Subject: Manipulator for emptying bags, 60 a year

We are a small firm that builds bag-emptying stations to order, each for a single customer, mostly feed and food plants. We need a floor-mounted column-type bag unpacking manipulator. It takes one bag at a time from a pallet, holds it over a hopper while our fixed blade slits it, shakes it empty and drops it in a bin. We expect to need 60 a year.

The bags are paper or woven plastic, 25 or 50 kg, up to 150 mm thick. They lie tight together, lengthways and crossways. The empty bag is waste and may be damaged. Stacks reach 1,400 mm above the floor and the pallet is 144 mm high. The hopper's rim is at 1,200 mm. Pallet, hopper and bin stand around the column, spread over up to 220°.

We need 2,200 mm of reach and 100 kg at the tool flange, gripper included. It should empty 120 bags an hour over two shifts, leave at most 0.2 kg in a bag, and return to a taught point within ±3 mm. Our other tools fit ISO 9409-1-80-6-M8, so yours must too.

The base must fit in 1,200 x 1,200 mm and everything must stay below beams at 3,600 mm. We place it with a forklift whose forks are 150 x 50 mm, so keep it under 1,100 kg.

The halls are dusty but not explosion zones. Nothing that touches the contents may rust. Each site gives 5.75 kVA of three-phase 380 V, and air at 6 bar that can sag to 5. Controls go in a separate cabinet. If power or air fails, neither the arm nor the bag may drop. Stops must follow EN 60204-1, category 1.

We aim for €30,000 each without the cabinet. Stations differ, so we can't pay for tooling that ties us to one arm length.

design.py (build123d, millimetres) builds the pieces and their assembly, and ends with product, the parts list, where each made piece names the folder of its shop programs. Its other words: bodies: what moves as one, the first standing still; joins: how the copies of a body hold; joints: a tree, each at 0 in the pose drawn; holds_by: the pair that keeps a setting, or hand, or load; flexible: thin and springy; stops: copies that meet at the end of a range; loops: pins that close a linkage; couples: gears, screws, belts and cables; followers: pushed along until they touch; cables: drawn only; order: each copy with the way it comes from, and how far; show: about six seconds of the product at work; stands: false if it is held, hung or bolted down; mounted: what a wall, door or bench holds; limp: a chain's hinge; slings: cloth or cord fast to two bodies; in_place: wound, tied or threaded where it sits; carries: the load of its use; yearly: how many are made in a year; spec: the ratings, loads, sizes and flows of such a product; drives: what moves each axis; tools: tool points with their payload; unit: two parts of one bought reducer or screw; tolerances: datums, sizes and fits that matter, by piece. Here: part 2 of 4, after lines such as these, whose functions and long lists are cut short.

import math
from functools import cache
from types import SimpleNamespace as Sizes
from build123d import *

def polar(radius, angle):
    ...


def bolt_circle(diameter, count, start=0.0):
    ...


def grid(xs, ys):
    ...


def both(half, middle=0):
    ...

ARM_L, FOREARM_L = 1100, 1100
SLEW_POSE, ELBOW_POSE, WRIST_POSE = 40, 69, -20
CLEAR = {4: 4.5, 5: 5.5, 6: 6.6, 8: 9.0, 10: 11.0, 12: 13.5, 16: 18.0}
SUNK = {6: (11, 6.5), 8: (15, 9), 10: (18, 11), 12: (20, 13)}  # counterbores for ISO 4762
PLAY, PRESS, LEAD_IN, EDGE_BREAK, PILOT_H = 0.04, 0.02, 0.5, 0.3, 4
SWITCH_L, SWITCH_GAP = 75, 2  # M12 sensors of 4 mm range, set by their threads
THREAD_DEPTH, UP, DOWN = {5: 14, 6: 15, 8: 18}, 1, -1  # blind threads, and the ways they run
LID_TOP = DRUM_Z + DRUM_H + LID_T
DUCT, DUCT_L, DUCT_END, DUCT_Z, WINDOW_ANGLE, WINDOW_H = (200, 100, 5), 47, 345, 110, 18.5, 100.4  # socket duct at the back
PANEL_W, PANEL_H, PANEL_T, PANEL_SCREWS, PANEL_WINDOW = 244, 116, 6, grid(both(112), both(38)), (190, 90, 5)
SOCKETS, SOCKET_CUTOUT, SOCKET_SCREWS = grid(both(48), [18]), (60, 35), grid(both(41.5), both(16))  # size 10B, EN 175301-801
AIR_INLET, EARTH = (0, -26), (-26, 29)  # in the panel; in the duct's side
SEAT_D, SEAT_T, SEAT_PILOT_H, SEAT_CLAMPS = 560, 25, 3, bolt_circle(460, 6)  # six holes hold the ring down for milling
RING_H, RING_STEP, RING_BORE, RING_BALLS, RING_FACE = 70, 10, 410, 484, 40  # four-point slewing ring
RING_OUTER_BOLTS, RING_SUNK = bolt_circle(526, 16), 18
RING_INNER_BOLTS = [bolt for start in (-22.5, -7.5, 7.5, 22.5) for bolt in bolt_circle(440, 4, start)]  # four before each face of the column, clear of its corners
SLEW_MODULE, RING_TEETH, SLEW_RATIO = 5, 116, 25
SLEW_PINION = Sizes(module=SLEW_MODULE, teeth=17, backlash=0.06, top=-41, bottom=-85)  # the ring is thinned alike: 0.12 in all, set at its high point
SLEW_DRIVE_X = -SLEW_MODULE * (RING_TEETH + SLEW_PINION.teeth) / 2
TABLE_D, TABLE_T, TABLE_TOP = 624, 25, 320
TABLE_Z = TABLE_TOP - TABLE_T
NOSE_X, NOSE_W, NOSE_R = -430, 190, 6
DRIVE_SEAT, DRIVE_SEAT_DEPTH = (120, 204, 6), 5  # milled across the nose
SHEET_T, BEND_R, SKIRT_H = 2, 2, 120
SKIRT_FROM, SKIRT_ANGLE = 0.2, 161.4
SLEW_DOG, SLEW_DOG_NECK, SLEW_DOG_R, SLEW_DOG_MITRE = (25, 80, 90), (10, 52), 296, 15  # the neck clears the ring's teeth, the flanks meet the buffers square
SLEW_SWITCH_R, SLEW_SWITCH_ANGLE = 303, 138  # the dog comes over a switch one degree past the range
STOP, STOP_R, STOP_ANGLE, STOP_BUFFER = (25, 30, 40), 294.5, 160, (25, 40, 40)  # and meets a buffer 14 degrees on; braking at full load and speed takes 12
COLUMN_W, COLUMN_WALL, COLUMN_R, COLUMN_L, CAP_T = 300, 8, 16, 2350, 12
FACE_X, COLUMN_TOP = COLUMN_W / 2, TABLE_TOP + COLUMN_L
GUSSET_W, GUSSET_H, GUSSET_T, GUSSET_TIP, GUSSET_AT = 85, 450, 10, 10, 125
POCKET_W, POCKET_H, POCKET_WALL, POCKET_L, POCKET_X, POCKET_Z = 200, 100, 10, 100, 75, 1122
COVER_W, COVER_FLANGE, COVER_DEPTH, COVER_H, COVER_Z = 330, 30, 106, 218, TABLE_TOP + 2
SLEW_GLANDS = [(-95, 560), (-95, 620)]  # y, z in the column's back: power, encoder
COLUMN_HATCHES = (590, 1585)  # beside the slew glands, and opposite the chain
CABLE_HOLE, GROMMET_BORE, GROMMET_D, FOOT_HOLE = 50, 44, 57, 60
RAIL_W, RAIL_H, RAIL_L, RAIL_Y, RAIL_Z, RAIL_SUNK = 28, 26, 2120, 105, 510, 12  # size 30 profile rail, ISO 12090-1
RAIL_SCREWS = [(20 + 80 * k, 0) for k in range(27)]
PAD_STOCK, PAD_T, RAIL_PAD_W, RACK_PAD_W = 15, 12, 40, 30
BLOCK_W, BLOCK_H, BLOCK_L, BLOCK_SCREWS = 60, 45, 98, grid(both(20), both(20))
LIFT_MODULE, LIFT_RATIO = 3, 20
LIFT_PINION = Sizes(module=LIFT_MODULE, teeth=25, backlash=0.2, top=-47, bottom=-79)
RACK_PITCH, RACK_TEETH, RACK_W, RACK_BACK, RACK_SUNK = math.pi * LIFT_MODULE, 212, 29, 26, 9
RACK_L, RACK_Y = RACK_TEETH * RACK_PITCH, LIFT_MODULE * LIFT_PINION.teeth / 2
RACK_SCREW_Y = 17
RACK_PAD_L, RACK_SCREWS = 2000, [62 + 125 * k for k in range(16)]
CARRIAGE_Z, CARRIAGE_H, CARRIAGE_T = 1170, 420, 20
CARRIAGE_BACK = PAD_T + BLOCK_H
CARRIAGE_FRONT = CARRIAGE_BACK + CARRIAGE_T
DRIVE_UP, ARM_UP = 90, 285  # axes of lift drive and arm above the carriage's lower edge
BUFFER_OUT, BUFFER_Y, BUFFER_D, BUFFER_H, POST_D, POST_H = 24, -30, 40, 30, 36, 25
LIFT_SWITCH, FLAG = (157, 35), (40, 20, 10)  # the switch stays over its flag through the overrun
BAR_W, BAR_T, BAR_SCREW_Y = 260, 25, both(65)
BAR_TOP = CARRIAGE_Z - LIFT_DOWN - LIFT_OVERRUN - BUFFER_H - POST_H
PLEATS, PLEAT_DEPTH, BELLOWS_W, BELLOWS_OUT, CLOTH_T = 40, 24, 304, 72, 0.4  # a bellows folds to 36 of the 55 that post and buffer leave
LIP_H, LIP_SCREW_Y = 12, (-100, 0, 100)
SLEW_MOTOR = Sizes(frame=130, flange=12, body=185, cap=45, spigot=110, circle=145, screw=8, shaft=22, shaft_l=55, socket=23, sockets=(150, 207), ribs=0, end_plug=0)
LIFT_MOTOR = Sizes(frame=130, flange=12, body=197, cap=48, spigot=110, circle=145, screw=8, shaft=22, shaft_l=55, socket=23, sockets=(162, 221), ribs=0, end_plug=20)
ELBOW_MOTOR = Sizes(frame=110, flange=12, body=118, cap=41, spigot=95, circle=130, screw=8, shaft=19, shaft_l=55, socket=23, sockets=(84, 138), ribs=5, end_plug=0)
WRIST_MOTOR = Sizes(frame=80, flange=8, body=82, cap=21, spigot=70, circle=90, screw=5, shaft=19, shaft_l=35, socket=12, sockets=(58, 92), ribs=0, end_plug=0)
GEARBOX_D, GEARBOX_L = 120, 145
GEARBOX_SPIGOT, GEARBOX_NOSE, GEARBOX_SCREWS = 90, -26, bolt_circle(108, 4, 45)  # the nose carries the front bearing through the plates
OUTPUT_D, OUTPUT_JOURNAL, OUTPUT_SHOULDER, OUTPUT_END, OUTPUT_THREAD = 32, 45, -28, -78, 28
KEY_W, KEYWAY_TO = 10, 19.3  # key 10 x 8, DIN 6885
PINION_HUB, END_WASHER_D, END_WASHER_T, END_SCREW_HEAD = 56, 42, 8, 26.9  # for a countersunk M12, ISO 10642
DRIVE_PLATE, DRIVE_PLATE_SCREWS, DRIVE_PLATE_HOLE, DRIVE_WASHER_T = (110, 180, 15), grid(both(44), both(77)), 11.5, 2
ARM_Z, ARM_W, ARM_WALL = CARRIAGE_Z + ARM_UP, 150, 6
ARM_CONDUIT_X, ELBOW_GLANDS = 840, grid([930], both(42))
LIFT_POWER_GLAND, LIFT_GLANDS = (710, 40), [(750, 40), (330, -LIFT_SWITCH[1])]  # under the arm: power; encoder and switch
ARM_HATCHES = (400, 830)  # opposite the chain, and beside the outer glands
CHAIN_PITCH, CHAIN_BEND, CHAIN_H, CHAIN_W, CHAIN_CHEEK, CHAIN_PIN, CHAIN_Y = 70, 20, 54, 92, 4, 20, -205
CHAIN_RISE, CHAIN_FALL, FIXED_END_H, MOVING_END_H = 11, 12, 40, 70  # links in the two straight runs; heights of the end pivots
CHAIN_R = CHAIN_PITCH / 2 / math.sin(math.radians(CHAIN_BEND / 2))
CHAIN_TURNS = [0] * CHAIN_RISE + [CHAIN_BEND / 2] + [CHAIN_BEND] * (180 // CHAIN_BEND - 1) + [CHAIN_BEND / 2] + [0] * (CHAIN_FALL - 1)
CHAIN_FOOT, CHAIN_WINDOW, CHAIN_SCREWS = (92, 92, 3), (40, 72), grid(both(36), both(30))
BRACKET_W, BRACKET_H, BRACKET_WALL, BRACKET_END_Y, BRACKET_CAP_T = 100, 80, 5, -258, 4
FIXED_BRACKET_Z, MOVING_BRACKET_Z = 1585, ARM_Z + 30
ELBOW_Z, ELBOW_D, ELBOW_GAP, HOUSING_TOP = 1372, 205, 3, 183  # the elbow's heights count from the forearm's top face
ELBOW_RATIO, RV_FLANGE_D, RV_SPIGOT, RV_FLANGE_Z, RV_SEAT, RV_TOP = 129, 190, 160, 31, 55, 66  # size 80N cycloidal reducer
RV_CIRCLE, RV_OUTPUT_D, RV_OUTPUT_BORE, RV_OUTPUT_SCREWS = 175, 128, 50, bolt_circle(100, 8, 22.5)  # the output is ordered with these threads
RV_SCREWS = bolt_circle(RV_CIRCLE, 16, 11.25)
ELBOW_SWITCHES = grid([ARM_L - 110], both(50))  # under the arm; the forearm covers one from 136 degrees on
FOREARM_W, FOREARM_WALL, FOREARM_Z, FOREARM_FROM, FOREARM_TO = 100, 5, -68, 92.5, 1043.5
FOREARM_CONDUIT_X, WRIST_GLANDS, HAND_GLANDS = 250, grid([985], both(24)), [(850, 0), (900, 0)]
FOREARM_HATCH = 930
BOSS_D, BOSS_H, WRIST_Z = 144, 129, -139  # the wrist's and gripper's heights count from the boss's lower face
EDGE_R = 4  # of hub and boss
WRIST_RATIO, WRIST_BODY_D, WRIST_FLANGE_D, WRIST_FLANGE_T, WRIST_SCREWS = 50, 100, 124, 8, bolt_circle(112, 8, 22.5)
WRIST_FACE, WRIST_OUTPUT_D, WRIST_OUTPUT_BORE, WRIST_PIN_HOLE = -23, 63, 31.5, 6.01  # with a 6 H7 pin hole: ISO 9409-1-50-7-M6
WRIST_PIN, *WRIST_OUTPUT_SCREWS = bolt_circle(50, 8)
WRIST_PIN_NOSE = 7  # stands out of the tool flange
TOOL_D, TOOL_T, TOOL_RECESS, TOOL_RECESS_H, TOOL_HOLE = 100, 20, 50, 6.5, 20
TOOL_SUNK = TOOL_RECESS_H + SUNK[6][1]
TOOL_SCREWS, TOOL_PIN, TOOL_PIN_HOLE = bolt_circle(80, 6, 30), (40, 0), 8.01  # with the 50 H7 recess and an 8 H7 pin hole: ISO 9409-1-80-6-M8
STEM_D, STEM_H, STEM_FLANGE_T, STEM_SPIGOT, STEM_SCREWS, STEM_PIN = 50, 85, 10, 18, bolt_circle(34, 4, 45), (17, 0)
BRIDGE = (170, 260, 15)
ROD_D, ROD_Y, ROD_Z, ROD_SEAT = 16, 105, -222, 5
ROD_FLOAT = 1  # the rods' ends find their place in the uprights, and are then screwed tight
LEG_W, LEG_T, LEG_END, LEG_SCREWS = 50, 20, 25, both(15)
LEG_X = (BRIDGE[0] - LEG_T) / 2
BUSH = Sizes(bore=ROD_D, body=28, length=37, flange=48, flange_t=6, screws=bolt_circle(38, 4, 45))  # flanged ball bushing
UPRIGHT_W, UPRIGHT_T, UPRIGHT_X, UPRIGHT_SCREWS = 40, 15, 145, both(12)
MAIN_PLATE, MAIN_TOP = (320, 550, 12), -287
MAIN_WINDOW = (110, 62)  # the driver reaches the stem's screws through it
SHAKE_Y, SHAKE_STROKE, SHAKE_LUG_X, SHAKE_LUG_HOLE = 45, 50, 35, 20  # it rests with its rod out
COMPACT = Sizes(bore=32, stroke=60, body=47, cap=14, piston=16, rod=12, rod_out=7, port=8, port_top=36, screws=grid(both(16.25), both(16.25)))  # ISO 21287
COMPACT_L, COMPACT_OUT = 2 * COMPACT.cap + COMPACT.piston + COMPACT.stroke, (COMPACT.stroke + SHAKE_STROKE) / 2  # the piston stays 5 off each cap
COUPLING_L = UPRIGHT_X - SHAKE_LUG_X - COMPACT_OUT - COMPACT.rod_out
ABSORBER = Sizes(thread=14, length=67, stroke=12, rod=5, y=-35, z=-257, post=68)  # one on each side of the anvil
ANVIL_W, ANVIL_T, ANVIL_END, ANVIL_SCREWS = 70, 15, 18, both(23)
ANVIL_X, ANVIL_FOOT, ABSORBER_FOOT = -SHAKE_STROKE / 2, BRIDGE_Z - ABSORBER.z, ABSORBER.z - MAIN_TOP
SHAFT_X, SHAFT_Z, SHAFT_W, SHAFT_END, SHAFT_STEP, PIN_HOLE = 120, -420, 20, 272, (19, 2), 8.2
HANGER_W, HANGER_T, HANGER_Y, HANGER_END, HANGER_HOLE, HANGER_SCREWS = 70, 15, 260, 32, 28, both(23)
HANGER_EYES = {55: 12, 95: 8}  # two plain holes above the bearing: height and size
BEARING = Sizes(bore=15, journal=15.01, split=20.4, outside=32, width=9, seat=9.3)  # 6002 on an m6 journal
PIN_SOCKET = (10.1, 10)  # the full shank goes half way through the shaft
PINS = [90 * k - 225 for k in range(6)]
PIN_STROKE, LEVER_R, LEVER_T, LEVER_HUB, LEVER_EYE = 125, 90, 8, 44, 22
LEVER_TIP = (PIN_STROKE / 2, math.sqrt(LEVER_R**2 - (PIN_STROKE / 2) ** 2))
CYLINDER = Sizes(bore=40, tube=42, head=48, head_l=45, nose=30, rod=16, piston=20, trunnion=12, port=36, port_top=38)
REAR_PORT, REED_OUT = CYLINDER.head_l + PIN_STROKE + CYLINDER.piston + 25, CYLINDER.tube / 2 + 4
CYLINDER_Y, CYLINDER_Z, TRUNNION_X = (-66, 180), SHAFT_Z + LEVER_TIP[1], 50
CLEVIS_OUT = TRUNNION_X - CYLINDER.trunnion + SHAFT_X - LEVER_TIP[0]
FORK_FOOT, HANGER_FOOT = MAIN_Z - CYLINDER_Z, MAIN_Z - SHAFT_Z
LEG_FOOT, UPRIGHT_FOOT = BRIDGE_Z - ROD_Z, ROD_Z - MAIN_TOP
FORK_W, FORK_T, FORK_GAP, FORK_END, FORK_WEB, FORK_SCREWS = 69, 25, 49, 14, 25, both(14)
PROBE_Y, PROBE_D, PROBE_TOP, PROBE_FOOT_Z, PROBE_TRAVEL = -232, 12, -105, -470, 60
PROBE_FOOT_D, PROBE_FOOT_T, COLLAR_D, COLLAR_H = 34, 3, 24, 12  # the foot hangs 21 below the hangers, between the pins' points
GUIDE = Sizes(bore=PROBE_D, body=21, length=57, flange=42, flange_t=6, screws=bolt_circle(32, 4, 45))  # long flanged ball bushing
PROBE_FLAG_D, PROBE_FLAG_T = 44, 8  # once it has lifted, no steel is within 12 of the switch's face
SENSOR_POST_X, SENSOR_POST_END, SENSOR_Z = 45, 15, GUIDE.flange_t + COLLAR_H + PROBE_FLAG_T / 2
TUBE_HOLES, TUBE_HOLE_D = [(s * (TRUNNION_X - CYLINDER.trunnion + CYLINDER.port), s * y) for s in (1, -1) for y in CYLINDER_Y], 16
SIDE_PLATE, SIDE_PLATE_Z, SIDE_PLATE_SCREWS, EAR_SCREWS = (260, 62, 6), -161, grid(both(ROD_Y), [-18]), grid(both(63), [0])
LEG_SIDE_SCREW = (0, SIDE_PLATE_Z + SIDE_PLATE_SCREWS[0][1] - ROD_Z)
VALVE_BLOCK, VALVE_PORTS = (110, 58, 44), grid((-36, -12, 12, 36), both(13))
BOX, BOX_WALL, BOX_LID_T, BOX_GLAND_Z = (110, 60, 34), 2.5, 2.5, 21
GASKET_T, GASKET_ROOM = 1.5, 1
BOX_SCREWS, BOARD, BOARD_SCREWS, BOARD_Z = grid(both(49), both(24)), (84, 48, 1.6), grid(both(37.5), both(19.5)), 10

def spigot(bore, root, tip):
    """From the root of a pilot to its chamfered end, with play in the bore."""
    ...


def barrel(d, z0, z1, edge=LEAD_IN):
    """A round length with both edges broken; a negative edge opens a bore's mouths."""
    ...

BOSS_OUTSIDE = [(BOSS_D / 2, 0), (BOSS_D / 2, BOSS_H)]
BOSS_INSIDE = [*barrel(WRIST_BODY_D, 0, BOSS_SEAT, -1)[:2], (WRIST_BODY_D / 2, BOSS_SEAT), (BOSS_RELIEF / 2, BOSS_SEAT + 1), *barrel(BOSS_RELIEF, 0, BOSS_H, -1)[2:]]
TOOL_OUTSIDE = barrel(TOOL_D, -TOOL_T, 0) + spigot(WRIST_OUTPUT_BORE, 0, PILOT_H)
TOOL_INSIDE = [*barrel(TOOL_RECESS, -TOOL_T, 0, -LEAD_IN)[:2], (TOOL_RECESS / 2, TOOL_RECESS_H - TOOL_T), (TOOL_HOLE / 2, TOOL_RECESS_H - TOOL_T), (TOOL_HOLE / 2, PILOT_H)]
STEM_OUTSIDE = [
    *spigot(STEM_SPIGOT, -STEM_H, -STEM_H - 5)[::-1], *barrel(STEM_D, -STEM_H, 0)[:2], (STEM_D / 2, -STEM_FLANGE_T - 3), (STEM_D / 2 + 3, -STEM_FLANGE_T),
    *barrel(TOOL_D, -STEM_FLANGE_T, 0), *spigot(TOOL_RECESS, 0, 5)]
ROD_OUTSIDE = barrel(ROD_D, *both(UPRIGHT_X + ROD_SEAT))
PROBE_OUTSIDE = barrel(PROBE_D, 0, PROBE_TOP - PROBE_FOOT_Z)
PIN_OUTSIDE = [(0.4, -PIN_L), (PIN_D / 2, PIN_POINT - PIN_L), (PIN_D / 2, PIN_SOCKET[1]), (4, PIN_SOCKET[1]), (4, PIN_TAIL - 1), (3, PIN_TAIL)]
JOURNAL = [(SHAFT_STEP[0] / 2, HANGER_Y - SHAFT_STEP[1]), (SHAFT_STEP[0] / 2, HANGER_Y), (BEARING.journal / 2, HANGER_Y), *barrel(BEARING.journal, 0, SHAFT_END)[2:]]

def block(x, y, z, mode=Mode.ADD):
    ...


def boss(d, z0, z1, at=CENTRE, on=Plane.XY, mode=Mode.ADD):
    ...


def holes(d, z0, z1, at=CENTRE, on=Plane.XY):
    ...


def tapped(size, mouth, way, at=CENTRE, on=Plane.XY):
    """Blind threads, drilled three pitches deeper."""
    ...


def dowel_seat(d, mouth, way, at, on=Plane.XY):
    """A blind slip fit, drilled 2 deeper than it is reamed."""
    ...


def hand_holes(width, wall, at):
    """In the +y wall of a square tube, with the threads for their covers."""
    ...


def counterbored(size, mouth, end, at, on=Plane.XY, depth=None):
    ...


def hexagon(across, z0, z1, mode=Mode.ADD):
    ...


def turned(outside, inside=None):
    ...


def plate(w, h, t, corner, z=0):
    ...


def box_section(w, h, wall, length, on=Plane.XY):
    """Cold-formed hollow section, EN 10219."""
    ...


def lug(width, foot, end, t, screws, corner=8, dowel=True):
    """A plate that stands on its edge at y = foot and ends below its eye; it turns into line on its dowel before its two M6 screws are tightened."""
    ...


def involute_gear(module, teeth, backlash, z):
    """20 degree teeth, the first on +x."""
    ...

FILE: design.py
def make_forearm_tube():
    with BuildPart() as p:
        box_section(FOREARM_W, FOREARM_W, FOREARM_WALL, FOREARM_TO - FOREARM_FROM, Plane.YZ.offset(FOREARM_FROM))
        wall = (FOREARM_W / 2 - FOREARM_WALL, FOREARM_W / 2)
        holes(ELBOW_D, *both(FOREARM_W))
        holes(BOSS_D, *both(FOREARM_W), [(FOREARM_L, 0)])
        holes(32, *wall, [(FOREARM_CONDUIT_X, 0)])
        holes(16, *wall, WRIST_GLANDS)
        holes(16, -wall[0], -wall[1], HAND_GLANDS)
        hand_holes(FOREARM_W, FOREARM_WALL, [(FOREARM_HATCH, 0)])
    return p.part


def make_wrist_boss():
    with BuildPart() as p:
        turned(BOSS_OUTSIDE, BOSS_INSIDE)
        fillet(p.edges().filter_by(GeomType.CIRCLE).group_by(SortBy.RADIUS)[-1], EDGE_R)
        tapped(5, 0, UP, WRIST_SCREWS)
    return p.part


def make_tool_flange():
    with BuildPart() as p:
        turned(TOOL_OUTSIDE, TOOL_INSIDE)
        counterbored(6, -TOOL_T, 0, WRIST_OUTPUT_SCREWS, depth=TOOL_SUNK)
        holes(SUNK[6][0], -TOOL_T, TOOL_SUNK - TOOL_T, [WRIST_PIN])
        holes(6 - PRESS, -TOOL_T, 0, [WRIST_PIN])
        holes(TOOL_PIN_HOLE, -TOOL_T, 0, [TOOL_PIN])
        holes(8, -TOOL_T, 0, TOOL_SCREWS)
    return p.part


# ================================================================ gripper
def make_gripper_stem():
    with BuildPart() as p:
        turned(STEM_OUTSIDE)
        holes(CLEAR[8], -STEM_FLANGE_T, 0, TOOL_SCREWS)
        holes(8 - PRESS, -STEM_FLANGE_T, 0, [TOOL_PIN])
        tapped(8, -STEM_H, UP, STEM_SCREWS)
        dowel_seat(8, -STEM_H, UP, [STEM_PIN])
    return p.part


LEG_FEET = grid(both(LEG_X), both(ROD_Y)) + [(SHAKE_LUG_X + LEG_T / 2, SHAKE_Y)]
UPRIGHT_FEET = grid(both(ABSORBER.post + LEG_T / 2), [ABSORBER.y]) + grid(both(UPRIGHT_X + UPRIGHT_T / 2), both(ROD_Y)) + [(UPRIGHT_X + UPRIGHT_T / 2, SHAKE_Y)]
HANGER_FEET = grid(both(SHAFT_X), both(HANGER_Y + HANGER_T / 2))
BRIDGE_DOWELS = LEG_FEET + [(ANVIL_X, ABSORBER.y)]
LEG_HOLES = [(x, y + v) for x, y in LEG_FEET for v in LEG_SCREWS] + [(ANVIL_X + u, ABSORBER.y) for u in ANVIL_SCREWS]
UPRIGHT_HOLES = [(x, y + v) for x, y in UPRIGHT_FEET + [(SENSOR_POST_X + UPRIGHT_T / 2, PROBE_Y)] for v in UPRIGHT_SCREWS]
HANGER_HOLES = [(x + u, y) for x, y in HANGER_FEET for u in HANGER_SCREWS]
FORK_HOLES = [(s * TRUNNION_X, s * y + v) for s in (1, -1) for y in CYLINDER_Y for v in FORK_SCREWS]


def make_bridge_plate():
    with BuildPart() as p:
        plate(*BRIDGE, 3)
        holes(STEM_SPIGOT, 0, BRIDGE[2])
        holes(CLEAR[8], 0, BRIDGE[2], STEM_SCREWS)
        holes(8 - PRESS, 0, BRIDGE[2], [STEM_PIN])
        holes(CLEAR[6], 0, BRIDGE[2], LEG_HOLES)
        holes(6 - PRESS, 0, BRIDGE[2], BRIDGE_DOWELS)
    return p.part


def make_bridge_post():
    with BuildPart() as p:
        lug(LEG_W, LEG_FOOT, LEG_END, LEG_T, LEG_SCREWS)
        holes(BUSH.body, 0, LEG_T)
        holes(4, 0, LEG_T, BUSH.screws)
        tapped(5, LEG_T, DOWN, [LEG_SIDE_SCREW])
    return p.part


def make_shaker_lug():
    with BuildPart() as p:
        lug(LEG_W, LEG_FOOT, LEG_END, LEG_T, LEG_SCREWS)
        holes(SHAKE_LUG_HOLE, 0, LEG_T)
        holes(CLEAR[6], 0, LEG_T, COMPACT.screws)
    return p.part


def make_shaker_anvil():
    with BuildPart() as p:
        lug(ANVIL_W, ANVIL_FOOT, ANVIL_END, ANVIL_T, ANVIL_SCREWS)
    return p.part


def make_absorber_post():
    with BuildPart() as p:
        lug(UPRIGHT_W, ABSORBER_FOOT, ANVIL_END, LEG_T, UPRIGHT_SCREWS)
        holes(ABSORBER.thread, 0, LEG_T)
    return p.part


def make_rod_upright():
    with BuildPart() as p:
        lug(UPRIGHT_W, UPRIGHT_FOOT, LEG_END, UPRIGHT_T, UPRIGHT_SCREWS)
        holes(CLEAR[8], 0, UPRIGHT_T)
        holes(ROD_D + ROD_FLOAT, UPRIGHT_T - ROD_SEAT, UPRIGHT_T)
    return p.part


def make_shaker_upright():
    with BuildPart() as p:
        lug(UPRIGHT_W, UPRIGHT_FOOT, LEG_END, UPRIGHT_T, UPRIGHT_SCREWS)
        holes(CLEAR[8], 0, UPRIGHT_T)
    return p.part


def make_sensor_post():
    with BuildPart() as p:
        lug(UPRIGHT_W, SENSOR_Z, SENSOR_POST_END, UPRIGHT_T, UPRIGHT_SCREWS, 4, dowel=False)
        holes(12, 0, UPRIGHT_T)
    return p.part


def make_guide_rod():
    with BuildPart() as p:
        turned(ROD_OUTSIDE)
        for side in (1, -1):
            tapped(8, side * (UPRIGHT_X + ROD_SEAT), -side)
    return p.part


def make_main_plate():
    with BuildPart() as p:
        t = MAIN_PLATE[2]
        with BuildSketch():
            RectangleRounded(*MAIN_PLATE[:2], 4)
            RectangleRounded(*MAIN_WINDOW, 15, mode=Mode.SUBTRACT)
        extrude(amount=t)
        holes(TUBE_HOLE_D, 0, t, TUBE_HOLES)
        holes(CLEAR[6], 0, t, UPRIGHT_HOLES + HANGER_HOLES + FORK_HOLES)
        holes(6 - PRESS, 0, t, UPRIGHT_FEET + HANGER_FEET)
        holes(GUIDE.body, 0, t, [(0, PROBE_Y)])
        holes(4, 0, t, [(x, PROBE_Y + y) for x, y in GUIDE.screws])
    return p.part


def make_hanger():
    with BuildPart() as p:
        lug(HANGER_W, HANGER_FOOT, HANGER_END, HANGER_T, HANGER_SCREWS, 12)
        for height, d in HANGER_EYES.items():
            holes(d, 0, HANGER_T, [(0, height)])
        holes(HANGER_HOLE, 0, HANGER_T)
        holes(BEARING.outside - PRESS, HANGER_T - BEARING.seat, HANGER_T)
        chamfer(p.edges(Select.LAST).filter_by(GeomType.CIRCLE).sort_by(Axis.Z)[-1], LEAD_IN)
    return p.part


def make_cylinder_fork():
    with BuildPart() as p:
        lug(FORK_W, FORK_FOOT, FORK_END, FORK_T, FORK_SCREWS, 2, dowel=False)
        with BuildSketch():
            with Locations((0, FORK_FOOT - FORK_WEB)):
                RectangleRounded(FORK_GAP, 2 * FORK_FOOT, 11, align=(Align.CENTER, Align.MAX))
        extrude(amount=FORK_T, mode=Mode.SUBTRACT)
        holes(10, *both(FORK_W), [(0, FORK_T / 2)], Plane.YZ)
    return p.part


def make_pin_shaft():
    with BuildPart() as p:
        block(both(SHAFT_W / 2), both(SHAFT_W / 2), (0, JOURNAL[0][1]))
        turned(JOURNAL)
        mirror(about=Plane.XY)
        holes(PIN_HOLE, *both(SHAFT_W), grid([0], PINS), Plane.XZ)
        holes(PIN_SOCKET[0], SHAFT_W / 2, SHAFT_W / 2 - PIN_SOCKET[1], grid([0], PINS), Plane.XZ)
    return p.part


def make_pin_lever():
    with BuildPart() as p:
        with BuildSketch():
            lean = math.degrees(math.atan2(LEVER_TIP[1], LEVER_TIP[0]))
            spread = math.degrees(math.acos((LEVER_HUB - LEVER_EYE) / 2 / LEVER_R))
            hub = [polar(LEVER_HUB / 2, lean + a) for a in (spread, 180, -spread)]
            eye = [Vector(LEVER_TIP) + Vector(polar(LEVER_EYE / 2, lean + a)) for a in (-spread, 0, spread)]
            with BuildLine():
                ThreePointArc(*hub)
                Line(hub[2], eye[0])
                ThreePointArc(*eye)
                Line(eye[2], hub[0])
            make_face()
            Rectangle(SHAFT_W + 0.2, SHAFT_W + 0.2, mode=Mode.SUBTRACT)
        extrude(amount=LEVER_T)
        holes(10, 0, LEVER_T, [LEVER_TIP])
    return p.part


def make_bag_pin():
    with BuildPart() as p:
        turned(PIN_OUTSIDE)
    return p.part


def make_probe_rod():
    with BuildPart() as p:
        turned(PROBE_OUTSIDE)
        tapped(6, 0, UP)
    return p.part


def make_probe_foot():
    with BuildPart() as p:
        boss(PROBE_FOOT_D, 0, PROBE_FOOT_T)
        holes(CLEAR[6], 0, PROBE_FOOT_T)
    return p.part


def make_probe_flag():
    with BuildPart() as p:
        boss(PROBE_FLAG_D, 0, PROBE_FLAG_T)
        holes(PROBE_D + 0.3, 0, PROBE_FLAG_T)
    return p.part


def make_side_plate():
    with BuildPart() as p:
        plate(*SIDE_PLATE, 5)
        holes(CLEAR[5], 0, SIDE_PLATE[2], SIDE_PLATE_SCREWS)
        holes(4, 0, SIDE_PLATE[2], EAR_SCREWS)
    return p.part


def make_junction_box():
    with BuildPart() as p:
        length, width, height = BOX
        plate(length, width, height - GASKET_ROOM, 4)
        plate(2 * EAR_SCREWS[1][0] + 14, 20, 4, 4)
        with BuildSketch(Plane.XY.offset(BOX_WALL)):
            Rectangle(length - 2 * BOX_WALL, width - 2 * BOX_WALL)
            with Locations(*BOX_SCREWS):
                RectangleRounded(9, 9, 3, mode=Mode.SUBTRACT)
        extrude(amount=height, mode=Mode.SUBTRACT)
        boss(6.4, height - GASKET_ROOM, height, BOX_SCREWS)  # the lid seats here, and squeezes its gasket by a third
        boss(7, BOX_WALL, BOARD_Z, BOARD_SCREWS)
        holes(2.3, 1.2, BOARD_Z, BOARD_SCREWS)
        holes(2.3, height - 10, height, BOX_SCREWS)
        holes(CLEAR[4], 0, 4, EAR_SCREWS)
        holes(16.4, *both(length / 2), [(0, BOX_GLAND_Z)], Plane.YZ)
    return p.part


def make_lid_gasket():
    with BuildPart() as p:
        with BuildSketch():
            RectangleRounded(*BOX[:2], 4)
            RectangleRounded(BOX[0] - 2 * BOX_WALL, BOX[1] - 2 * BOX_WALL, 4 - BOX_WALL, mode=Mode.SUBTRACT)
        extrude(amount=GASKET_T)
    return p.part


def make_junction_lid():
    with BuildPart() as p:
        plate(*BOX[:2], BOX_LID_T, 4)
        holes(3.4, 0, BOX_LID_T, BOX_SCREWS)
    return p.part


def make_gripper_board():
    with BuildPart() as p:
        Box(*BOARD, align=(Align.CENTER, Align.CENTER, Align.MIN))
        holes(3.2, 0, BOARD[2], BOARD_SCREWS)
    return p.part


# ================================================================ bought: fasteners
ACROSS_FLATS = {6: 10, 8: 13, 10: 16, 16: 24}


def shank(size, length):
    return [(size / 2 - 0.5, -length), (size / 2, 0.5 - length), (size / 2, 0)]


@cache
def make_cap_screw(size, length):
    head, key = {4: (7, 3), 5: (8.5, 4), 6: (10, 5), 8: (13, 6), 10: (16, 8), 12: (18, 10)}[size]
    with BuildPart() as p:
        turned([*shank(size, length), (head / 2, 0), (head / 2, 0.9 * size), (head / 2 - 0.1 * size, size)])
        hexagon(key, 0.45 * size, size, Mode.SUBTRACT)
    return p.part


@cache
def make_button_screw(size, length):
    head, height, key = {4: (7.6, 2.2, 2.5), 5: (9.5, 2.75, 3), 6: (10.5, 3.3, 4)}[size]
    with BuildPart() as p:
        turned([*shank(size, length), (head / 2, 0), (head / 2, 0.15 * height), (0.45 * head, 0.4 * height), (0.24 * head, height)])
        hexagon(key, 0.4 * height, height, Mode.SUBTRACT)
    return p.part


def make_end_screw():
    """Countersunk; the head's face at z = 0."""
    with BuildPart() as p:
        turned([*shank(12, 30)[:2], (6, 6 - END_SCREW_HEAD / 2), (END_SCREW_HEAD / 2, 0)])
        hexagon(8, -5, 0, Mode.SUBTRACT)
    return p.part


def make_hex_bolt(size, length):
    with BuildPart() as p:
        turned(shank(size, length))
        hexagon(ACROSS_FLATS[size], 0, 0.66 * size)
    return p.part


def make_tapping_screw():
    with BuildPart() as p:
        turned([(0.3, -9.5), (1.45, -7.2), (1.45, 0), (2.75, 0), (2.75, 1.4), (1.8, 2.4)])
        block(both(1.4), both(0.35), (1.1, 2.4), Mode.SUBTRACT)
        block(both(0.35), both(1.4), (1.1, 2.4), Mode.SUBTRACT)
    return p.part


def make_nut(size, height, across=None):
    with BuildPart() as p:
        hexagon(across or ACROSS_FLATS[size], 0, height)
        holes(size, 0, height)
    return p.part


def make_lock_nut():
    with BuildPart() as p:
        hexagon(ACROSS_FLATS[8], 0, 6.8)
        turned([(6.1, 6.8), (5.2, 9.2)])
        holes(8, 0, 9.2)
    return p.part


def make_ring(bore, outside, height):
    with BuildPart() as p:
        boss(outside, 0, height)
        holes(bore, 0, height)
    return p.part


def make_bush(bore, outside, height):
    with BuildPart() as p:
        turned(barrel(outside + 2 * PRESS, 0, height, 0.3))
        holes(bore + PLAY, 0, height)
    return p.part


def make_round(d, z0, z1, edge):
    with BuildPart() as p:
        turned(barrel(d, z0, z1, edge))
    return p.part


def make_diamond_pin():
    """The nose, from z = 0, is relieved to two lands along y: it sets the angle, and leaves the centring to a pilot."""
    with BuildPart() as p:
        add(make_round(WRIST_PIN_HOLE - PLAY, 0, 16, 0.6))
        with BuildSketch():
            Polygon((2.4, 0), (0, 4.2), (-2.4, 0), (0, -4.2), align=None)
        extrude(amount=WRIST_PIN_NOSE, mode=Mode.INTERSECT)
        turned([(3, WRIST_PIN_NOSE), *barrel(6, 0, 16, 0.6)[2:]])
    return p.part


def make_trunnion_screw():
    """The shoulder's end at z = 0."""
    with BuildPart() as p:
        turned([*shank(6, 7), (4, 0), (4, 12), (6.5, 12), (6.5, 17), (6, 17.5)])
        hexagon(4, 14, 17.5, Mode.SUBTRACT)
    return p.part


def make_clevis_pin():
    """Head under z = 0, and a groove for an E-clip."""
    r = (10 - PLAY) / 2
    with BuildPart() as p:
        turned([(7, -3), (7, 0), (r, 0), (r, 20.3), (4, 20.3), (4, 21.35), (r, 21.35), (r, 23.5), (r - LEAD_IN, 24)])
    return p.part


def make_e_clip():
    with BuildPart() as p:
        add(make_ring(8, 16, 1))
        block((0, 8), both(3.4), (0, 1), Mode.SUBTRACT)
    return p.part


def make_o_ring(bore, cord):
    with BuildPart() as p:
        Torus((bore + cord) / 2, cord / 2)
    return p.part


def make_grease_nipple():
    with BuildPart() as p:
        turned([*shank(6, 5), (2.2, 0), (2.2, 6), (3.25, 7.5), (3.25, 9), (2, 10.5)])
        hexagon(7, 0, 3)
    return p.part


def make_breather():
    with BuildPart() as p:
        turned([*shank(6, 6), (4, 0), (4, 5), (3, 6)])
        hexagon(10, 0, 3)
    return p.part


def make_buffer(d, height, size):
    with BuildPart() as p:
        turned([*shank(size, 1.5 * size), (d / 2, 0), (d / 2, height - 2), (d / 2 - 2, height)])
    return p.part


def make_block_buffer():
    """Its back lies on y = 0."""
    with BuildPart() as p:
        Box(*STOP_BUFFER, align=(Align.CENTER, Align.MAX, Align.MIN))
        holes(8, 0, 12, [(0, STOP[2] / 2)], Plane.XZ)
    return p.part


# ================================================================ bought: motors, gearing and guides
def socket_seats(motor):
    """The faces on which the power plug and the encoder plug are screwed down."""
    return [Plane.YZ.location * Pos(0, z, x) for x, z in zip((motor.frame / 2 + 3, 0.4 * motor.frame + 3), motor.sockets)]


def make_motor(motor):
    with BuildPart() as p:
        length, notch = motor.body + motor.cap, motor.circle / 2 * math.sqrt(0.5) - motor.screw - 1
        plate(motor.frame, motor.frame, motor.flange, motor.screw + 3)
        with BuildSketch(Plane.XY.offset(motor.flange)) as stator:
            Rectangle(motor.frame, 2 * notch)
            Rectangle(2 * notch, motor.frame)
            fillet(stator.vertices(), 0.06 * motor.frame)
            if motor.ribs:
                with PolarLocations(motor.frame / 2, 3, 90, 270), GridLocations(0, 0.1 * motor.frame, 1, motor.ribs + 1):
                    Rectangle(6, 5, mode=Mode.SUBTRACT)
        extrude(amount=motor.body - motor.flange)
        plate(0.8 * motor.frame, 0.8 * motor.frame, motor.cap, 0.3 * motor.frame, motor.body)
        chamfer(p.edges().group_by(Axis.Z)[-1], 3)
        if motor.end_plug:
            turned(barrel(motor.end_plug, length - 1, length + 3))
            hexagon(6, length, length + 3, Mode.SUBTRACT)
        turned(spigot(motor.spigot, 0, -4)[::-1])
        holes(CLEAR[motor.screw], 0, motor.flange, bolt_circle(motor.circle, 4, 45))
        for seat in socket_seats(motor):
            boss(motor.socket + 6, -8, 0, on=Plane(seat))
            boss(motor.socket, 0, 0.4 * motor.socket, on=Plane(seat))
        holes(motor.shaft + 3 + PLAY, -4, length - 10)
        holes(motor.frame / 2 + 1, 19.9, motor.body - 14.9)
    return p.part


def make_rotor(motor):
    with BuildPart() as p:
        turned([*barrel(motor.shaft, -motor.shaft_l, 0)[:2], (motor.shaft / 2, -4)])
        boss(motor.shaft + 3, -4, motor.body + motor.cap - 11)
        boss(motor.frame / 2, 20, motor.body - 15)
        block((0, motor.shaft / 2 + 2.5), both(3), (3 - motor.shaft_l, -12))  # 6 x 6, DIN 6885
    return p.part


def make_gearbox(length, motor):
    with BuildPart() as p:
        r = GEARBOX_D / 2
        turned([*spigot(GEARBOX_SPIGOT, 0, GEARBOX_NOSE)[::-1], (r, 0), (r, 46), (r - 2, 48), (r, 50), (r, length - 30)])
        plate(motor.frame, motor.frame, 30, motor.screw + 3, length - 30)
        holes(OUTPUT_JOURNAL + PLAY, GEARBOX_NOSE, 20)
        holes(82, 19.9, length - 61.9)
        holes(44 + PLAY, length - 62, length)
        holes(motor.spigot, length - 6, length)
        holes(8, 0, 16, GEARBOX_SCREWS)
        holes(8, length - 20, length, bolt_circle(motor.circle, 4, 45))
    return p.part


def make_gearbox_output(length):
    with BuildPart() as p:
        turned([*barrel(OUTPUT_D - 0.02, OUTPUT_END, 0)[:2], (OUTPUT_D / 2 - 0.01, OUTPUT_SHOULDER), (OUTPUT_JOURNAL / 2, OUTPUT_SHOULDER), (OUTPUT_JOURNAL / 2, 20)])
        boss(80, 20, length - 62)
        block((0, KEYWAY_TO - 0.3), both(KEY_W / 2 - 0.01), (OUTPUT_END + 4, OUTPUT_SHOULDER - 5))
        holes(12, OUTPUT_END, OUTPUT_END + OUTPUT_THREAD)
    return p.part


def make_gearbox_input(length, motor):
    """Sun gear and keyed hub."""
    with BuildPart() as p:
        boss(44, length - motor.shaft_l - 6.9, length - 8)
        holes(motor.shaft, length - motor.shaft_l, length)
        block((0, motor.shaft / 2 + 2.8), both(3), (length - motor.shaft_l, length), Mode.SUBTRACT)
    return p.part


def make_ring_gear():
    with BuildPart() as p:
        boss(SEAT_D, 0, RING_H - RING_FACE)
        extrude(involute_gear(SLEW_MODULE, RING_TEETH, SLEW_PINION.backlash, RING_H - RING_FACE), RING_FACE)
        holes(RING_BALLS + 2, 0, RING_H)
        with Locations((0, 0, (RING_H + RING_STEP) / 2)):
            Torus(RING_BALLS / 2, 12.5 + PLAY, mode=Mode.SUBTRACT)
        counterbored(12, RING_H, 0, RING_OUTER_BOLTS, depth=RING_SUNK)
    return p.part


def make_inner_ring():
    with BuildPart() as p:
        boss(RING_BALLS - 2, RING_STEP, RING_H + RING_STEP)
        with Locations((0, 0, (RING_H + RING_STEP) / 2)):
            Torus(RING_BALLS / 2, 12.5)
        holes(RING_BORE, 0, RING_H + RING_STEP)
        holes(12, RING_H + RING_STEP - 30, RING_H + RING_STEP, RING_INNER_BOLTS)
    return p.part


def rail_section(x, play=0.0):
    w = RAIL_W / 2 + play
    half = [(w, 0), (w, 8), (w - 4, 12), (w - 4, 16), (w, 20), (w, RAIL_H - 2), (w - 2, RAIL_H + play)]
    with BuildSketch(Plane.YZ.offset(x)) as section:
        Polygon(*half, *[(-y, z) for y, z in half[::-1]], align=None)
    return section.sketch

def make_rail():
    with BuildPart() as p:
        extrude(rail_section(0), RAIL_L)
        counterbored(8, RAIL_H, 0, RAIL_SCREWS, depth=RAIL_SUNK)
    return p.part


def make_rail_block():
    with BuildPart() as p:
        block(both(35), both(BLOCK_W / 2), (6, BLOCK_H))
        block(both(BLOCK_L / 2), both(BLOCK_W / 2 - 1), (6, BLOCK_H - 2))
        extrude(rail_section(-BLOCK_L / 2, PLAY), BLOCK_L, mode=Mode.SUBTRACT)
        holes(8, BLOCK_H - 10, BLOCK_H, BLOCK_SCREWS)
    return p.part


def make_rack():
    """Its pitch line is the x axis; it starts and ends in the middle of a gap."""
    slope, m = math.tan(math.radians(20)), LIFT_MODULE
    half = RACK_PITCH / 4 - 0.05
    tooth = [(-half - 1.25 * m * slope, -1.25 * m), (m * slope - half, m), (half - m * slope, m), (half + 1.25 * m * slope, -1.25 * m)]
    teeth = [((k + 0.5) * RACK_PITCH + x, y) for k in range(RACK_TEETH) for x, y in tooth]
    with BuildPart() as p:
        with BuildSketch():
            Polygon((0, -RACK_BACK), (RACK_L, -RACK_BACK), (RACK_L, -1.25 * m), *teeth[::-1], (0, -1.25 * m), align=None)
        extrude(amount=RACK_W)
        counterbored(8, RACK_W, 0, grid(RACK_SCREWS, [-RACK_SCREW_Y]), depth=RACK_SUNK)
    return p.part


def make_reducer_case():
    with BuildPart() as p:
        r = (RV_SPIGOT - PLAY) / 2
        groove = [(r, RV_SEAT + 4), (77.5, RV_SEAT + 4), (77.5, RV_SEAT + 8), (r, RV_SEAT + 8)]
        turned([(r, 7), (r, RV_FLANGE_Z), *barrel(RV_FLANGE_D, RV_FLANGE_Z, RV_SEAT), (r, RV_SEAT), *groove, *spigot(RV_SPIGOT, RV_SEAT, RV_TOP)[1:]])
        holes(RV_OUTPUT_D + PLAY, 7, RV_TOP)
        holes(RV_OUTPUT_D + 16 + PLAY, 15 - PLAY, RV_SEAT + PLAY)
        holes(CLEAR[8], RV_FLANGE_Z, RV_SEAT, RV_SCREWS)
    return p.part


def make_reducer_output():
    with BuildPart() as p:
        boss(RV_OUTPUT_D, 0, RV_TOP + 10)
        boss(RV_OUTPUT_D + 16, 15, RV_SEAT)
        holes(RV_OUTPUT_BORE, 0, 6)
        holes(22 + PLAY, RV_SEAT, RV_TOP + 10)
        holes(12, 0, 24, RV_OUTPUT_SCREWS)
    return p.part


def make_reducer_input():
    with BuildPart() as p:
        top, floor = HOUSING_TOP - 4, HOUSING_TOP - ELBOW_MOTOR.shaft_l
        boss(22, RV_SEAT + 0.1, floor)
        boss(36, floor - 10, top)
        holes(ELBOW_MOTOR.shaft, floor, top)
        block((0, ELBOW_MOTOR.shaft / 2 + 2.8), both(3), (floor, top), Mode.SUBTRACT)
    return p.part


def make_wrist_reducer():
    with BuildPart() as p:
        r, top = (WRIST_BODY_D - PLAY) / 2, -WRIST_Z
        turned([(44, -18), (45, -17), (45, -WRIST_FLANGE_T), *barrel(WRIST_FLANGE_D, -WRIST_FLANGE_T, 0), (r, 0), (r, 14), (r - 0.3, 15), (r - 0.3, top)])
        holes(WRIST_OUTPUT_D + PLAY, -18, 0)
        holes(80 + PLAY, -8 - PLAY, top - 41.9)
        holes(44 + PLAY, top - 42, top)
        holes(WRIST_MOTOR.spigot, top - 6, top)
        holes(5, top - 14, top, bolt_circle(WRIST_MOTOR.circle, 4, 45))
        holes(CLEAR[5], -WRIST_FLANGE_T, 0, WRIST_SCREWS)
    return p.part


def make_wrist_output():
    with BuildPart() as p:
        boss(WRIST_OUTPUT_D, WRIST_FACE, 0)
        boss(80, -8, -WRIST_Z - 42)
        holes(WRIST_OUTPUT_BORE, WRIST_FACE, WRIST_FACE + 6)
        holes(6, WRIST_FACE, WRIST_FACE + 12, WRIST_OUTPUT_SCREWS)
        holes(WRIST_PIN_HOLE, WRIST_FACE, WRIST_FACE + 8, [WRIST_PIN])
    return p.part


# ================================================================ bought: bellows, chain, plugs and switches
def pleat(z, inset):
    out, side = BELLOWS_OUT - inset, BELLOWS_W / 2 - inset
    half = [(out, side), (2, side), (2, side - CLOTH_T), (out - CLOTH_T, side - CLOTH_T)]
    with BuildSketch(Plane.XY.offset(z)) as section:
        Polygon(*half, *[(x, -y) for x, y in half[::-1]], align=None)
    return section.sketch


def make_bellows(length):
    """Open toward the column; each end frame has a lip that is screwed on from the front."""
    with BuildPart() as p:
        step = (length - 2 * SHEET_T) / (2 * PLEATS)
        loft([pleat(SHEET_T + k * step, PLEAT_DEPTH * (k % 2)) for k in range(2 * PLEATS + 1)], ruled=True)
        for end, way in ((0, 1), (length, -1)):
            frame = (end, end + way * SHEET_T)
            block((2, CARRIAGE_FRONT), both(BELLOWS_W / 2), frame)
            block((0, BELLOWS_OUT - PLEAT_DEPTH), both(BELLOWS_W / 2 - PLEAT_DEPTH), frame, Mode.SUBTRACT)
            block((CARRIAGE_FRONT, CARRIAGE_FRONT + SHEET_T), both(BELLOWS_W / 2), (frame[1], end - way * LIP_H))
            holes(CLEAR[5], CARRIAGE_FRONT, CARRIAGE_FRONT + SHEET_T, grid(LIP_SCREW_Y, [end - way * LIP_H / 2]), Plane.YZ)
    return p.part


def chain_cheek(x, back, outer):
    """One side plate from its pivot at x back by so much: an outer one has the eye, an inner one the hollow pin."""
    z = CHAIN_W / 2 - (CHAIN_CHEEK if outer else 2 * CHAIN_CHEEK + 0.2)
    boss(CHAIN_H, z, z + CHAIN_CHEEK, [(x, 0)])
    block((x, x + back), both(CHAIN_H / 2), (z, z + CHAIN_CHEEK))
    if not outer:
        boss(CHAIN_PIN - 0.2, z, CHAIN_W / 2, [(x, 0)])
    holes(CHAIN_PIN if outer else CHAIN_PIN - 6, z, CHAIN_W / 2, [(x, 0)])


def make_chain_link():
    with BuildPart() as p:
        reach = CHAIN_PITCH / 2 + 3
        chain_cheek(0, reach, outer=True)
        chain_cheek(CHAIN_PITCH, -reach, outer=False)
        block(both(3, CHAIN_PITCH / 2), both(CHAIN_H / 2), (CHAIN_W / 2 - 2 * CHAIN_CHEEK, CHAIN_W / 2))
        for y in both(CHAIN_H / 2 - 2):
            block((CHAIN_PITCH / 2 - 3, CHAIN_PITCH / 2 + 21), both(2, y), (0, CHAIN_W / 2 - 2 * CHAIN_CHEEK))
        mirror(about=Plane.XY)
    return p.part


def make_chain_end(height, outer):
    """Its foot lies on y = 0."""
    with BuildPart() as p:
        with BuildPart(mode=Mode.PRIVATE) as cheek:
            chain_cheek(height, -height, outer)
        add(cheek.part, rotation=(0, 0, 90))
        block(both(CHAIN_FOOT[0] / 2), (0, CHAIN_FOOT[2]), (0, CHAIN_FOOT[1] / 2))
        mirror(about=Plane.XY)
        block(both(CHAIN_WINDOW[0] / 2), (0, CHAIN_FOOT[2]), both(CHAIN_WINDOW[1] / 2), Mode.SUBTRACT)
        for x in both(7.2):  # the cables are tied to these two bars
            block(both(1, x), (0, 10), both(CHAIN_W / 2 - CHAIN_CHEEK - 1))
        holes(CLEAR[5], 0, -CHAIN_FOOT[2], CHAIN_SCREWS, Plane.XZ)
    return p.part


def make_gland():
    with BuildPart() as p:
        turned([(8, -8), (8, 0), (7.6, 0), (7.6, 5.5), (10.6, 5.5), (10.6, 19), (7.6, 25)])
        hexagon(19, 0, 3.5)
        holes(10.2, -8, 25)
    return p.part


def make_power_gland():
    with BuildPart() as p:
        turned([(10, -8), (10, 0), (9.6, 0), (9.6, 6), (13, 6), (13, 21), (9.6, 28)])
        hexagon(24, 0, 4)
        holes(13, -8, 28)
    return p.part


def make_grommet(wall):
    """The wall lies under z = 0."""
    with BuildPart() as p:
        turned([*barrel(GROMMET_D, -wall - 2, -wall), (CABLE_HOLE / 2, -wall), (CABLE_HOLE / 2, 0), *barrel(GROMMET_D, 0, 2)], barrel(GROMMET_BORE, -wall - 2, 2, -1.5))
    return p.part


def make_conduit_fitting():
    with BuildPart() as p:
        turned([(16, -9), (16, 0), (21, 0), (21, 22), (19.5, 24)], [(13, -9), (13, 6), (17.2, 6), (17.2, 24)])
        hexagon(43, 0, 8)
    return p.part


def make_motor_plug(thread):
    """Keyed angle plug; the lead leaves along +x."""
    with BuildPart() as p:
        turned(barrel(thread + 5, 0, 0.6 * thread))
        turned(barrel(thread + 2, 0.5 * thread, 1.8 * thread, 2))
        boss(0.85 * thread, 0, 1.5 * thread, [(0, 1.2 * thread)], Plane.YZ)
        holes(thread, 0, 0.45 * thread)
    return p.part


def make_base_socket():
    with BuildPart() as p:
        plate(93, 43, 4, 4)
        plate(73, 43, 25, 4, 4)
        block(both(32), both(17.5), (12, 29), Mode.SUBTRACT)
        block(both(30), both(17.5), (0, 6), Mode.SUBTRACT)
        holes(CLEAR[4], 0, 4, SOCKET_SCREWS)
    return p.part


def make_air_bulkhead():
    with BuildPart() as p:
        turned([*shank(16, 16), (8, 20)])
        hexagon(19, 0, 6)
        holes(8, -16, 20)
    return p.part


def make_proximity_switch():
    """Its sensing face at z = 0."""
    return make_round(12, 0, SWITCH_L, LEAD_IN)


def make_reed_switch():
    """With its spring clip."""
    with BuildPart() as p:
        boss(CYLINDER.tube + 2, -4, 4)
        block((0, CYLINDER.tube / 2 + 7), both(4), both(13))
        holes(CYLINDER.tube, -13, 13)
        block((-CYLINDER.tube, -4), both(CYLINDER.tube), both(4), Mode.SUBTRACT)
    return p.part


# ================================================================ bought: pneumatics
def make_pin_cylinder():
    """The head's face at z = 0, the rod toward +z, the push-in fittings toward +y."""
    c = CYLINDER
    floor = -c.head_l - PIN_STROKE - c.piston
    with BuildPart() as p:
        plate(c.head, c.head, c.head_l, 5, -c.head_l)
        turned(barrel(c.nose, -1, c.nose))
        boss(c.tube, floor, -c.head_l)
        turned(barrel(c.head - 2, floor - 40, floor, 1))
        turned(barrel(c.nose, floor - 60, floor - 39))
        ports = grid([0], (-c.port, -REAR_PORT))
        boss(12, -10, -c.port_top, ports, Plane.XZ)
        holes(c.bore, floor, -c.head_l)
        holes(c.rod + 4, floor - 30, 4 - c.port)
        holes(c.rod + PLAY, -c.head_l, c.nose)
        holes(4, 0, -c.port_top, ports, Plane.XZ)
        for side in (1, -1):
            holes(6, side * c.head / 2, side * (c.head / 2 - 9), [(0, -c.trunnion)], Plane.YZ)
    return p.part


def make_pin_piston_rod():
    """Drawn in, with its clevis, DIN 71752 G10 x 40."""
    c = CYLINDER
    with BuildPart() as p:
        boss(c.bore - PLAY, -c.head_l - PIN_STROKE - c.piston, -c.head_l - PIN_STROKE)
        boss(c.rod, -c.head_l - PIN_STROKE, CLEVIS_OUT - 60)
        block(both(10), both(10), (CLEVIS_OUT - 60, CLEVIS_OUT + 12))
        block(both(5), both(10), (CLEVIS_OUT - 40, CLEVIS_OUT + 12), Mode.SUBTRACT)
        holes(10, -10, 10, [(0, CLEVIS_OUT)], Plane.YZ)
    return p.part


def make_shaker_cylinder():
    """Its face at z = 0, the rod toward +z, the push-in fittings toward +y."""
    c = COMPACT
    with BuildPart() as p:
        plate(c.body, c.body, COMPACT_L, 5, -COMPACT_L)
        ports = grid([0], (-c.port, c.port - COMPACT_L))
        boss(12, -10, -c.port_top, ports, Plane.XZ)
        holes(c.bore, c.cap - COMPACT_L, -c.cap)
        holes(c.rod + 4, 5 - COMPACT_L, -5)
        holes(c.rod + PLAY, -c.cap, 0)
        holes(4, 0, -c.port_top, ports, Plane.XZ)
        holes(6, -18, 0, c.screws)
    return p.part


def make_shaker_piston_rod():
    """Drawn in."""
    c = COMPACT
    with BuildPart() as p:
        boss(c.bore - PLAY, c.cap - COMPACT_L, -c.cap - c.stroke)
        boss(c.rod, -c.cap - c.stroke, c.rod_out)
        holes(8, c.rod_out - 12, c.rod_out)
    return p.part


def make_rod_coupling():
    """Its stud's shoulder at z = 0."""
    with BuildPart() as p:
        turned([*shank(8, 10), (7, 0), (7, 12), *barrel(30, 12, COUPLING_L, 2)])
        holes(8, COUPLING_L - 13, COUPLING_L)
    return p.part


def make_shock_absorber():
    """Its nose, which is the fixed stop, at z = 0."""
    with BuildPart() as p:
        turned(barrel(ABSORBER.thread, 0, ABSORBER.length))
        holes(ABSORBER.rod + PLAY, 0, 20)
        holes(9 + PLAY, 20, 30 + ABSORBER.stroke)
    return p.part


def make_absorber_plunger():
    """Drawn out."""
    with BuildPart() as p:
        boss(ABSORBER.rod, -ABSORBER.stroke, 20)
        boss(9, 20, 30)
    return p.part


def make_valve_block():
    with BuildPart() as p:
        length, width, height = VALVE_BLOCK
        plate(2 * EAR_SCREWS[1][0] + 14, 24, 4, 3)
        plate(length, width, 20, 2)
        for y in both(13):
            block(both(length / 2 - 6), both(11, y), (20, height))
            block((-length / 2 - 2, 6 - length / 2), both(10, y), (22, height + 8))
        boss(12, height, height + 12, VALVE_PORTS)
        boss(12, length / 2, length / 2 + 12, grid(both(20), [12]), Plane.YZ)
        boss(14, -width / 2, -width / 2 - 12, [(-30, 11)], Plane.XZ)
        holes(CLEAR[4], 0, 4, EAR_SCREWS)
    return p.part


def make_ball_bushing(size):
    with BuildPart() as p:
        turned([*spigot(size.body, 0, size.flange_t - size.length)[::-1], (size.flange / 2, 0), (size.flange / 2, size.flange_t)])
        holes(size.bore + PLAY, -size.length, size.flange_t)
        holes(CLEAR[4], 0, size.flange_t, size.screws)
    return p.part


def make_clamp_collar():
    with BuildPart() as p:
        add(make_ring(PROBE_D, COLLAR_D, COLLAR_H))
        block((-12, 0), both(0.6), (0, COLLAR_H), Mode.SUBTRACT)
        boss(3, -6, 6, [(-9, COLLAR_H / 2)], Plane.XZ)
    return p.part


# ================================================================ places
def frame(origin, x_dir, z_dir):
    return Plane(origin, x_dir, z_dir).location


def on_face(z, y=0, out=0):
    """On the column's guide face: x runs up the column, z away from it."""
    return frame((FACE_X + out, y, z), (0, 0, 1), (1, 0, 0))


def up(z):
    return Pos(0, 0, z)


def spin(angle):
    return Rot(0, 0, angle)


def spots(frames, at, z, turn=Location()):
    return [f * Pos(x, y, z) * turn for f in frames for x, y in at]


def each(frames, *moves):
    return [f * move for f in frames for move in moves]


FLIP, XZ, YZ = Rot(180, 0, 0), Plane.XZ.location, Plane.YZ.location
BASE = spin(-SLEW_POSE)
PANEL = BASE * frame((-DUCT_END - PANEL_T, 0, DUCT_Z), (0, -1, 0), (-1, 0, 0))
DUCT_ROOT = PANEL * up(-PANEL_T - DUCT_L)
EARTH_STUD = DUCT_ROOT * YZ * Pos(*EARTH, -DUCT[0] / 2) * FLIP
STOPS = [BASE * spin(s * STOP_ANGLE) * Pos(STOP_R, 0, LID_TOP) * spin(90 - 90 * s) for s in (1, -1)]
SLEW_SWITCH_SEATS = [BASE * spin(a) * Pos(SLEW_SWITCH_R, 0, LID_TOP) * spin(90) for a in both(SLEW_SWITCH_ANGLE)]
SLEW_SWITCHES = each(SLEW_SWITCH_SEATS, up(TABLE_Z - SLEW_DOG[2] - SWITCH_GAP - LID_TOP) * FLIP)
SKIRTS = [up(TABLE_TOP - SKIRT_H) * spin(a) for a in (SKIRT_FROM, -SKIRT_FROM - SKIRT_ANGLE)]
GUARD = Pos(NOSE_X, 0, TABLE_TOP - SKIRT_H)
COVER = Pos(GUSSET_AT + GUSSET_T / 2, 0, COVER_Z)
POCKETS = [spin(a) * Pos(x, FACE_X + POCKET_W / 2, POCKET_Z) for a in (0, 180) for x in both(POCKET_X)]
GUSSETS = [spin(a) * Pos(FACE_X, s * GUSSET_AT + GUSSET_T / 2, TABLE_TOP) * XZ for a, s in ((90, -1), (-90, 1), (90, 1), (-90, -1), (180, 1), (180, -1))]
RAILS = [on_face(RAIL_Z, y, PAD_T) for y in (RAIL_Y, -RAIL_Y)]
RACK = on_face(RAIL_Z, RACK_Y, PAD_T)
BAR = Pos(FACE_X, 0, BAR_TOP - BAR_T)
POSTS = [Pos(FACE_X + BUFFER_OUT, BUFFER_Y, BAR_TOP), Pos(FACE_X + BUFFER_OUT, BUFFER_Y, COLUMN_TOP) * FLIP]
CARRIAGE = on_face(CARRIAGE_Z, 0, CARRIAGE_BACK)
CHEEKS = [CARRIAGE * Pos(CARRIAGE_H / 2, 0, CARRIAGE_T) * spin(a) * XZ * up(COLUMN_W / 2) for a in (0, 180)]
CARRIAGE_SWITCH = CARRIAGE * Pos(*LIFT_SWITCH, FLAG[2] + SWITCH_GAP - CARRIAGE_BACK)
DRIVE_PLATES = [Pos(SLEW_DRIVE_X, 0, TABLE_TOP - DRIVE_SEAT_DEPTH), CARRIAGE * Pos(DRIVE_UP, 0, CARRIAGE_T)]
SLEW_BOX, LIFT_BOX = each(DRIVE_PLATES, up(DRIVE_PLATE[2]))
SLEW_SHAFT = SLEW_BOX * spin(((180 + SLEW_POSE) * RING_TEETH + 180) / SLEW_PINION.teeth)
LIFT_SHAFT = LIFT_BOX * spin(-90 - math.degrees((CARRIAGE_Z + DRIVE_UP - RAIL_Z) / RACK_Y))
PINION_ENDS = [SLEW_SHAFT * up(SLEW_PINION.bottom) * FLIP, LIFT_SHAFT * up(LIFT_PINION.bottom) * FLIP]
ROOT = CARRIAGE * Pos(ARM_UP, 0, CARRIAGE_T)
BRACKET_FEET = [Pos(0, -FACE_X, FIXED_BRACKET_Z) * XZ, Pos(2 * CHAIN_R, -ARM_W / 2, MOVING_BRACKET_Z) * XZ]
CHAIN_ENDS = [Pos(0, CHAIN_Y, FIXED_BRACKET_Z + BRACKET_H / 2), Pos(2 * CHAIN_R, CHAIN_Y, MOVING_BRACKET_Z + BRACKET_H / 2)]
LINKS = [CHAIN_ENDS[0] * up(FIXED_END_H) * XZ * spin(90)]
for turn in CHAIN_TURNS[1:]:
    LINKS.append(LINKS[-1] * Pos(CHAIN_PITCH, 0, 0) * spin(-turn))
ELBOW = Pos(ARM_L, 0, ELBOW_Z)
FOREARM = ELBOW * spin(ELBOW_POSE)
WRIST = FOREARM * Pos(FOREARM_L, 0, WRIST_Z)
HAND = WRIST * spin(WRIST_POSE)
MOTORS = {
    "Slew": (SLEW_MOTOR, SLEW_BOX * up(GEARBOX_L) * spin(-90), (0, 0)),
    "Lift": (LIFT_MOTOR, LIFT_BOX * up(GEARBOX_L) * spin(-90), (45, 60)),
    "Elbow": (ELBOW_MOTOR, ELBOW * up(HOUSING_TOP) * spin(180), (0, 180)),
    "Wrist": (WRIST_MOTOR, WRIST * up(-WRIST_Z) * spin(180), (0, 180))}
PLUGS = {axis: [at * seat * spin(a) for seat, a in zip(socket_seats(motor), turns)] for axis, (motor, at, turns) in MOTORS.items()}
MOTOR_SCREWS = {axis: spots([at], bolt_circle(motor.circle, 4, 45), motor.flange) for axis, (motor, at, _) in MOTORS.items()}
ARM_TOP, ARM_BOTTOM = ARM_Z + ARM_W / 2, ARM_Z - ARM_W / 2
ZONE_SWITCHES = spots([up(ELBOW_Z)], ELBOW_SWITCHES, FOREARM_Z + FOREARM_W / 2 + SWITCH_GAP)
GLANDS = {
    "Slew": spots([YZ], SLEW_GLANDS, -FACE_X, FLIP),
    "Lift": spots([Location()], [LIFT_POWER_GLAND, *LIFT_GLANDS], ARM_BOTTOM, FLIP),
    "Elbow": spots([Location()], ELBOW_GLANDS, ARM_TOP),
    "Wrist": spots([FOREARM], WRIST_GLANDS, FOREARM_Z + FOREARM_W / 2),
    "Hand": spots([FOREARM], HAND_GLANDS, FOREARM_Z - FOREARM_W / 2, FLIP)}
CONDUIT_ENDS = [Pos(ARM_CONDUIT_X, 0, ARM_TOP), FOREARM * Pos(FOREARM_CONDUIT_X, 0, FOREARM_Z + FOREARM_W / 2)]
HATCHES = {
    "Column hatch": spots([XZ], grid([0], COLUMN_HATCHES), -FACE_X, FLIP),
    "Arm hatch": spots([XZ], grid(ARM_HATCHES, [ARM_Z]), -ARM_W / 2, FLIP),
    "Forearm hatch": spots([FOREARM * XZ], [(FOREARM_HATCH, FOREARM_Z)], -FOREARM_W / 2, FLIP)}
SIDES = [HAND, HAND * spin(180)]
LEGS = [side * frame((LEG_X - LEG_T / 2, y, ROD_Z), (0, 1, 0), (1, 0, 0)) for side in SIDES for y in both(ROD_Y)]
UPRIGHTS = [side * frame((UPRIGHT_X + UPRIGHT_T, y, ROD_Z), (0, 1, 0), (-1, 0, 0)) for side in SIDES for y in both(ROD_Y)]
SHAKER = HAND * Pos(SHAKE_LUG_X, SHAKE_Y, ROD_Z) * YZ
ABSORBER_POSTS = [HAND * frame((s * ABSORBER.post, ABSORBER.y, ABSORBER.z), (0, -s, 0), (s, 0, 0)) for s in (-1, 1)]
ABSORBERS = each(ABSORBER_POSTS, up((ANVIL_W + SHAKE_STROKE) / 2 - ABSORBER.post))
SHAFTS = each(SIDES, Pos(-SHAFT_X, 0, SHAFT_Z) * XZ)
HANGERS = each(SHAFTS, up(-HANGER_Y - HANGER_T), up(HANGER_Y + HANGER_T) * Rot(0, 180, 0))
BAG_PINS = [shaft * Pos(0, -SHAFT_W / 2, z) * Rot(-90, 0, 0) for shaft in SHAFTS for z in PINS]
CYLINDERS = [side * frame((TRUNNION_X - CYLINDER.trunnion, y, CYLINDER_Z), (0, -1, 0), (-1, 0, 0)) for side in SIDES for y in CYLINDER_Y]
TRUNNIONS = each(CYLINDERS, up(-CYLINDER.trunnion) * YZ, up(-CYLINDER.trunnion) * YZ * FLIP)
CLEVISES = each(CYLINDERS, Pos(-10, 0, CLEVIS_OUT) * YZ)
